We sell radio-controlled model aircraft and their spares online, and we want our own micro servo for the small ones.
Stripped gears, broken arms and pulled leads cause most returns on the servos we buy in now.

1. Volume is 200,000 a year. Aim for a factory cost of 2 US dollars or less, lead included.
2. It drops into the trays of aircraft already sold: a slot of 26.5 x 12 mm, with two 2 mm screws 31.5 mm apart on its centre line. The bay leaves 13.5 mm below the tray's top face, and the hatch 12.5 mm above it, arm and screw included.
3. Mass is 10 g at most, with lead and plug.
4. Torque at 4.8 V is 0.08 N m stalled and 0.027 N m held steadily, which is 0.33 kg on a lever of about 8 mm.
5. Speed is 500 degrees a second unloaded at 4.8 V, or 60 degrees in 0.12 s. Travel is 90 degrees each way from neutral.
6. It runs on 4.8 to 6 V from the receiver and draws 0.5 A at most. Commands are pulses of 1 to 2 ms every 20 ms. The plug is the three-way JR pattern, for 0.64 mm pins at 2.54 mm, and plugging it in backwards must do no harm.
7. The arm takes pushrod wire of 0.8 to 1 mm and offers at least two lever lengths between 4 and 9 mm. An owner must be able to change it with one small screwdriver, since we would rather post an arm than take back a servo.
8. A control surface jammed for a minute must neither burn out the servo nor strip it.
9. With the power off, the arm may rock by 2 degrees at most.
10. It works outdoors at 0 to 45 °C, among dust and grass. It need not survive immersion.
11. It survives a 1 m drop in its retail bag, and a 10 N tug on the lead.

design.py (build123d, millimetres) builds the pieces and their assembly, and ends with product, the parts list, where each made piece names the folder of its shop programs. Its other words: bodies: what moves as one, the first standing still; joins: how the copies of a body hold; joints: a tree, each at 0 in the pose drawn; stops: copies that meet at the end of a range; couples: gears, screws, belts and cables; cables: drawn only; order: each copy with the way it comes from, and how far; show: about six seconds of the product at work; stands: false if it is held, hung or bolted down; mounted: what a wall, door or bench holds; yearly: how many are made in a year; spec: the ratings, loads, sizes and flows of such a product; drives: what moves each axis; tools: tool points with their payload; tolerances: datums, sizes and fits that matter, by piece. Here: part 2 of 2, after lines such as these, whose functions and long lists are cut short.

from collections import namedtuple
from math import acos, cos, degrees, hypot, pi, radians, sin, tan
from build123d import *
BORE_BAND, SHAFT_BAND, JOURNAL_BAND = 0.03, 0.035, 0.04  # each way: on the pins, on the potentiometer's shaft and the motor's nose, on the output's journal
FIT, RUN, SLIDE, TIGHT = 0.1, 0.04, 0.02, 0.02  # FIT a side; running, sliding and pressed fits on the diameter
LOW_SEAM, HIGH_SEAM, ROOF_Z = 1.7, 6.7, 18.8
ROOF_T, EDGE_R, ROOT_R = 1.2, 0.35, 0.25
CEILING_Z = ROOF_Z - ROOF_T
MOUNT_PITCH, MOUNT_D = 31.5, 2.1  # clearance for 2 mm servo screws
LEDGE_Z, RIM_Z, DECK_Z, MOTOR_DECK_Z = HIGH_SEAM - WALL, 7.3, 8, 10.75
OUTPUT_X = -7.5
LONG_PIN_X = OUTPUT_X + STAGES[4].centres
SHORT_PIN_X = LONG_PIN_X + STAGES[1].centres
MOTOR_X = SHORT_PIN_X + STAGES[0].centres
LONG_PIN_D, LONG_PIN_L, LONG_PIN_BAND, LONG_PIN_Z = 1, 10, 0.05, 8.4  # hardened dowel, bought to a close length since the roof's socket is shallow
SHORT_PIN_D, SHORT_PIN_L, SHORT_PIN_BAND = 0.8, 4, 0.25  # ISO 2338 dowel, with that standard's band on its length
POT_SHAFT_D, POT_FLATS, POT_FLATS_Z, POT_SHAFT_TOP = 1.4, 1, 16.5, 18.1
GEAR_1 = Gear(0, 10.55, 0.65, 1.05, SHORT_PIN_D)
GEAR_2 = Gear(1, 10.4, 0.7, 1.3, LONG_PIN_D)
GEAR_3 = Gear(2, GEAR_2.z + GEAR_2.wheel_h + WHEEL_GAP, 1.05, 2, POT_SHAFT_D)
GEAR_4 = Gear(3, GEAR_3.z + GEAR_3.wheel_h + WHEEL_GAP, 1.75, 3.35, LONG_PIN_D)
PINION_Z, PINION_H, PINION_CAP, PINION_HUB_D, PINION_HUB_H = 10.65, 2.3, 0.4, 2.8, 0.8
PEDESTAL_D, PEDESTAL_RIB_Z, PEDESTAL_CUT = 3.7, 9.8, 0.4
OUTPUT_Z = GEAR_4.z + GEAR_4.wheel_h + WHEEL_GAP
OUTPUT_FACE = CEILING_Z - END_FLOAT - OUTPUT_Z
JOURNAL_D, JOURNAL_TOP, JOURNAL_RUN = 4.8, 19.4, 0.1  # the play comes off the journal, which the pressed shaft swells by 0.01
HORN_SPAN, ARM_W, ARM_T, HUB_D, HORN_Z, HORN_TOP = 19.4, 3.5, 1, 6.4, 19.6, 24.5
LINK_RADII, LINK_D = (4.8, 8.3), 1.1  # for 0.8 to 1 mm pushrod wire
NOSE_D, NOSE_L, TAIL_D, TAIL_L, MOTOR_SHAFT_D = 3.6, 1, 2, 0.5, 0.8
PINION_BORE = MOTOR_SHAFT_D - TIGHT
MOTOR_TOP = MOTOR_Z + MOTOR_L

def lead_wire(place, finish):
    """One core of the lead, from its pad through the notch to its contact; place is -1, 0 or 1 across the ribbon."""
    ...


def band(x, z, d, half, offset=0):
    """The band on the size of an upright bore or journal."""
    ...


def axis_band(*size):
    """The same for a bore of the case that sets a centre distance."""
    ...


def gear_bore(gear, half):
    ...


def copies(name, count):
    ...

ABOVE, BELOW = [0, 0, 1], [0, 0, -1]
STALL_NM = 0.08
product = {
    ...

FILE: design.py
    # At 0.4 A: 0.8 mN m x 204 x 0.87 a stage = 0.081 N m stalled, a third of it steadily; 18500 rpm / 204 = 0.11 s for 60 degrees at 4.8 V
    "drives": [{"joint": "output", "by": ["Motor can-1", "Motor rotor-1"], "rated": 0.027, "peak": STALL_NM, "speed": 500, "brake": False}],
    "tools": [{"on": "Horn-1", "at": [OUTPUT_X + LINK_RADII[1], 0, HORN_TOP], "payload_kg": 0.33}],
    # Supply: 4.8 to 6 V, 0.45 A at most, from the receiver by the plug and the red and brown cores (28 AWG) to the board's J1.
    #   Plus lies in the middle, so a reversed plug does no harm. There is no fuse: the bridge shuts off on a short or when hot.
    # Logic rail: 3.3 V, 5 mA, from the board's regulator U3; it feeds controller U1 and the potentiometer.
    # Command: pulses of 1 to 2 ms every 20 ms, by the orange core and R1 to U1's timer. The drive stops when they stop; there is no stop button or brake.
    #   The final test stores U1's clock rate and the wiper's centre, and U1 never aims past 90 degrees from that centre.
    # Motor: from the bridge U2 by the pads M1, to which its two tags are soldered. R2 sets U2's current limit to 0.4 A, the stall current at 4.8 V.
    #   Plus on M1.1, the left tag, turns the horn clockwise and the wiper toward 3.3 V, as the loop expects.
    #   After 2 s of stall U1 cuts the drive to a third, 0.2 to 0.3 W, which the case sheds.
    # Potentiometer: its three legs are soldered through the board; the wiper goes to U1's converter.
    "cables": [
        lead_wire(-1, "#e8962a plastic"),
        lead_wire(0, "#c4101a plastic"),
        lead_wire(1, "#74381c plastic"),
    ],
    "order": [
        {"put": ["Middle case-1"]},
        {"put": ["Potentiometer-1", "Potentiometer shaft-1", *copies("Potentiometer leg", 3)], "from": BELOW, "travel": 14},
        # Motor, board and lead are soldered together in a jig and tested there; only the potentiometer's legs are soldered in the case
        {"group": "drive unit", "steps": [
            {"put": ["Motor can-1", "Motor brush cap-1", *copies("Motor tag", 2), "Motor rotor-1"]},
            {"put": ["Motor pinion-1"], "from": ABOVE, "travel": 5},
            {"put": ["Control board-1"], "from": ABOVE, "travel": 12},
            {"put": ["Plug-1", *copies("Plug contact", 3)], "from": BELOW, "travel": 5},  # with its lead
        ]},
        {"put": ["@drive unit"], "from": BELOW, "travel": 15},
        {"put": ["Long pin-1", "Short pin-1"], "from": ABOVE, "travel": 8},
        # Teeth and pins get a film of silicone grease, which polycarbonate bears; it is no piece here
        {"put": ["Second gear-1"], "from": ABOVE, "travel": 14},
        {"put": ["First gear-1"], "from": ABOVE, "travel": 16},
        {"put": ["Third gear-1"], "from": ABOVE, "travel": 17},
        {"put": ["Fourth gear-1"], "from": ABOVE, "travel": 19},
        {"put": ["Output gear-1"], "from": ABOVE, "travel": 22},  # the potentiometer at mid-travel, its shaft backed through the board
        {"put": ["Gear cover-1"], "from": ABOVE, "travel": 40},
        {"put": ["Bottom cover-1"], "from": BELOW, "travel": 28},
        {"put": copies("Case screw", 4), "from": BELOW, "travel": 40},
        {"put": ["Label-1"], "from": ABOVE, "travel": 44},
        {"put": ["Horn-1"], "from": ABOVE, "travel": 46},
        {"put": ["Horn screw-1"], "from": ABOVE, "travel": 54},
    ],
    "tolerances": {
        "Middle case": {"features": [
            band(OUTPUT_X, DECK_Z, POT_SHAFT_D + RUN, SHAFT_BAND),
            axis_band(LONG_PIN_X, PEDESTAL_RIB_Z, LONG_PIN_D + RUN, BORE_BAND),
            axis_band(SHORT_PIN_X, PEDESTAL_RIB_Z, SHORT_PIN_D + RUN, BORE_BAND),
            axis_band(MOTOR_X, MOTOR_TOP + NOSE_L / 2, NOSE_D + RUN, SHAFT_BAND),
        ]},
        "Gear cover": {"features": [
            band(OUTPUT_X, ROOF_Z, JOURNAL_D, JOURNAL_BAND),
            axis_band(LONG_PIN_X, CEILING_Z + ROOF_T / 2, LONG_PIN_D + SLIDE, BORE_BAND, RUN - SLIDE),  # never tight on the pin
            axis_band(SHORT_PIN_X, MOTOR_TOP + SHORT_PIN_L, SHORT_PIN_D + SLIDE, BORE_BAND, RUN - SLIDE),
        ]},
        "Output gear": {"features": [band(0, ROOF_Z - OUTPUT_Z, JOURNAL_D - JOURNAL_RUN, JOURNAL_BAND), band(0, OUTPUT_FACE / 2, POT_SHAFT_D - TIGHT, SHAFT_BAND)]},
        "First gear": gear_bore(GEAR_1, BORE_BAND),
        "Second gear": gear_bore(GEAR_2, BORE_BAND),
        "Third gear": gear_bore(GEAR_3, SHAFT_BAND),
        "Fourth gear": gear_bore(GEAR_4, BORE_BAND),
        "Motor pinion": {"features": [band(0, PINION_H / 2, PINION_BORE, BORE_BAND)]},
    },
    "stands": False,
    "mounted": ["Gear cover-1"],  # in use two 2 mm screws hold its tabs to the model's tray
    "show": [
        {"move": {"output": 90}, "seconds": 1},
        {"move": {"output": -90}, "seconds": 1.8},
        {"move": {"output": 45}, "seconds": 1.2},
        {"move": {"output": -45}, "seconds": 0.8},
        {"move": {"output": 20}, "seconds": 0.7},
        {"move": {"output": 0}, "seconds": 0.5},
    ],
    "spec": {
        "grams": 7.5,
        "volts": 4.8,
        "watts": 1.9,
        "mates": [["Gear cover-1", f"holes {MOUNT_PITCH}"]],
        "size": [None, HORN_SPAN, HORN_TOP],
        "work": [{"drive": "rotor", "by": "motor", "out": "output", "newtons": 1000 * STALL_NM, "rated": 0.8}],
        "loads": [
            {"joint": "output", "newton_metres": STALL_NM},
            {"on": "Horn-1", "newtons": 10, "way": [0, 1, 0], "at": [OUTPUT_X + LINK_RADII[1], 0, HORN_TOP - ARM_T / 2]},  # the pushrod, at stall
            {"on": "Horn screw-1", "newtons": 30, "way": [0, 0, -1], "at": [OUTPUT_X, 0, HORN_TOP]},  # the screwdriver
        ],
    },
}
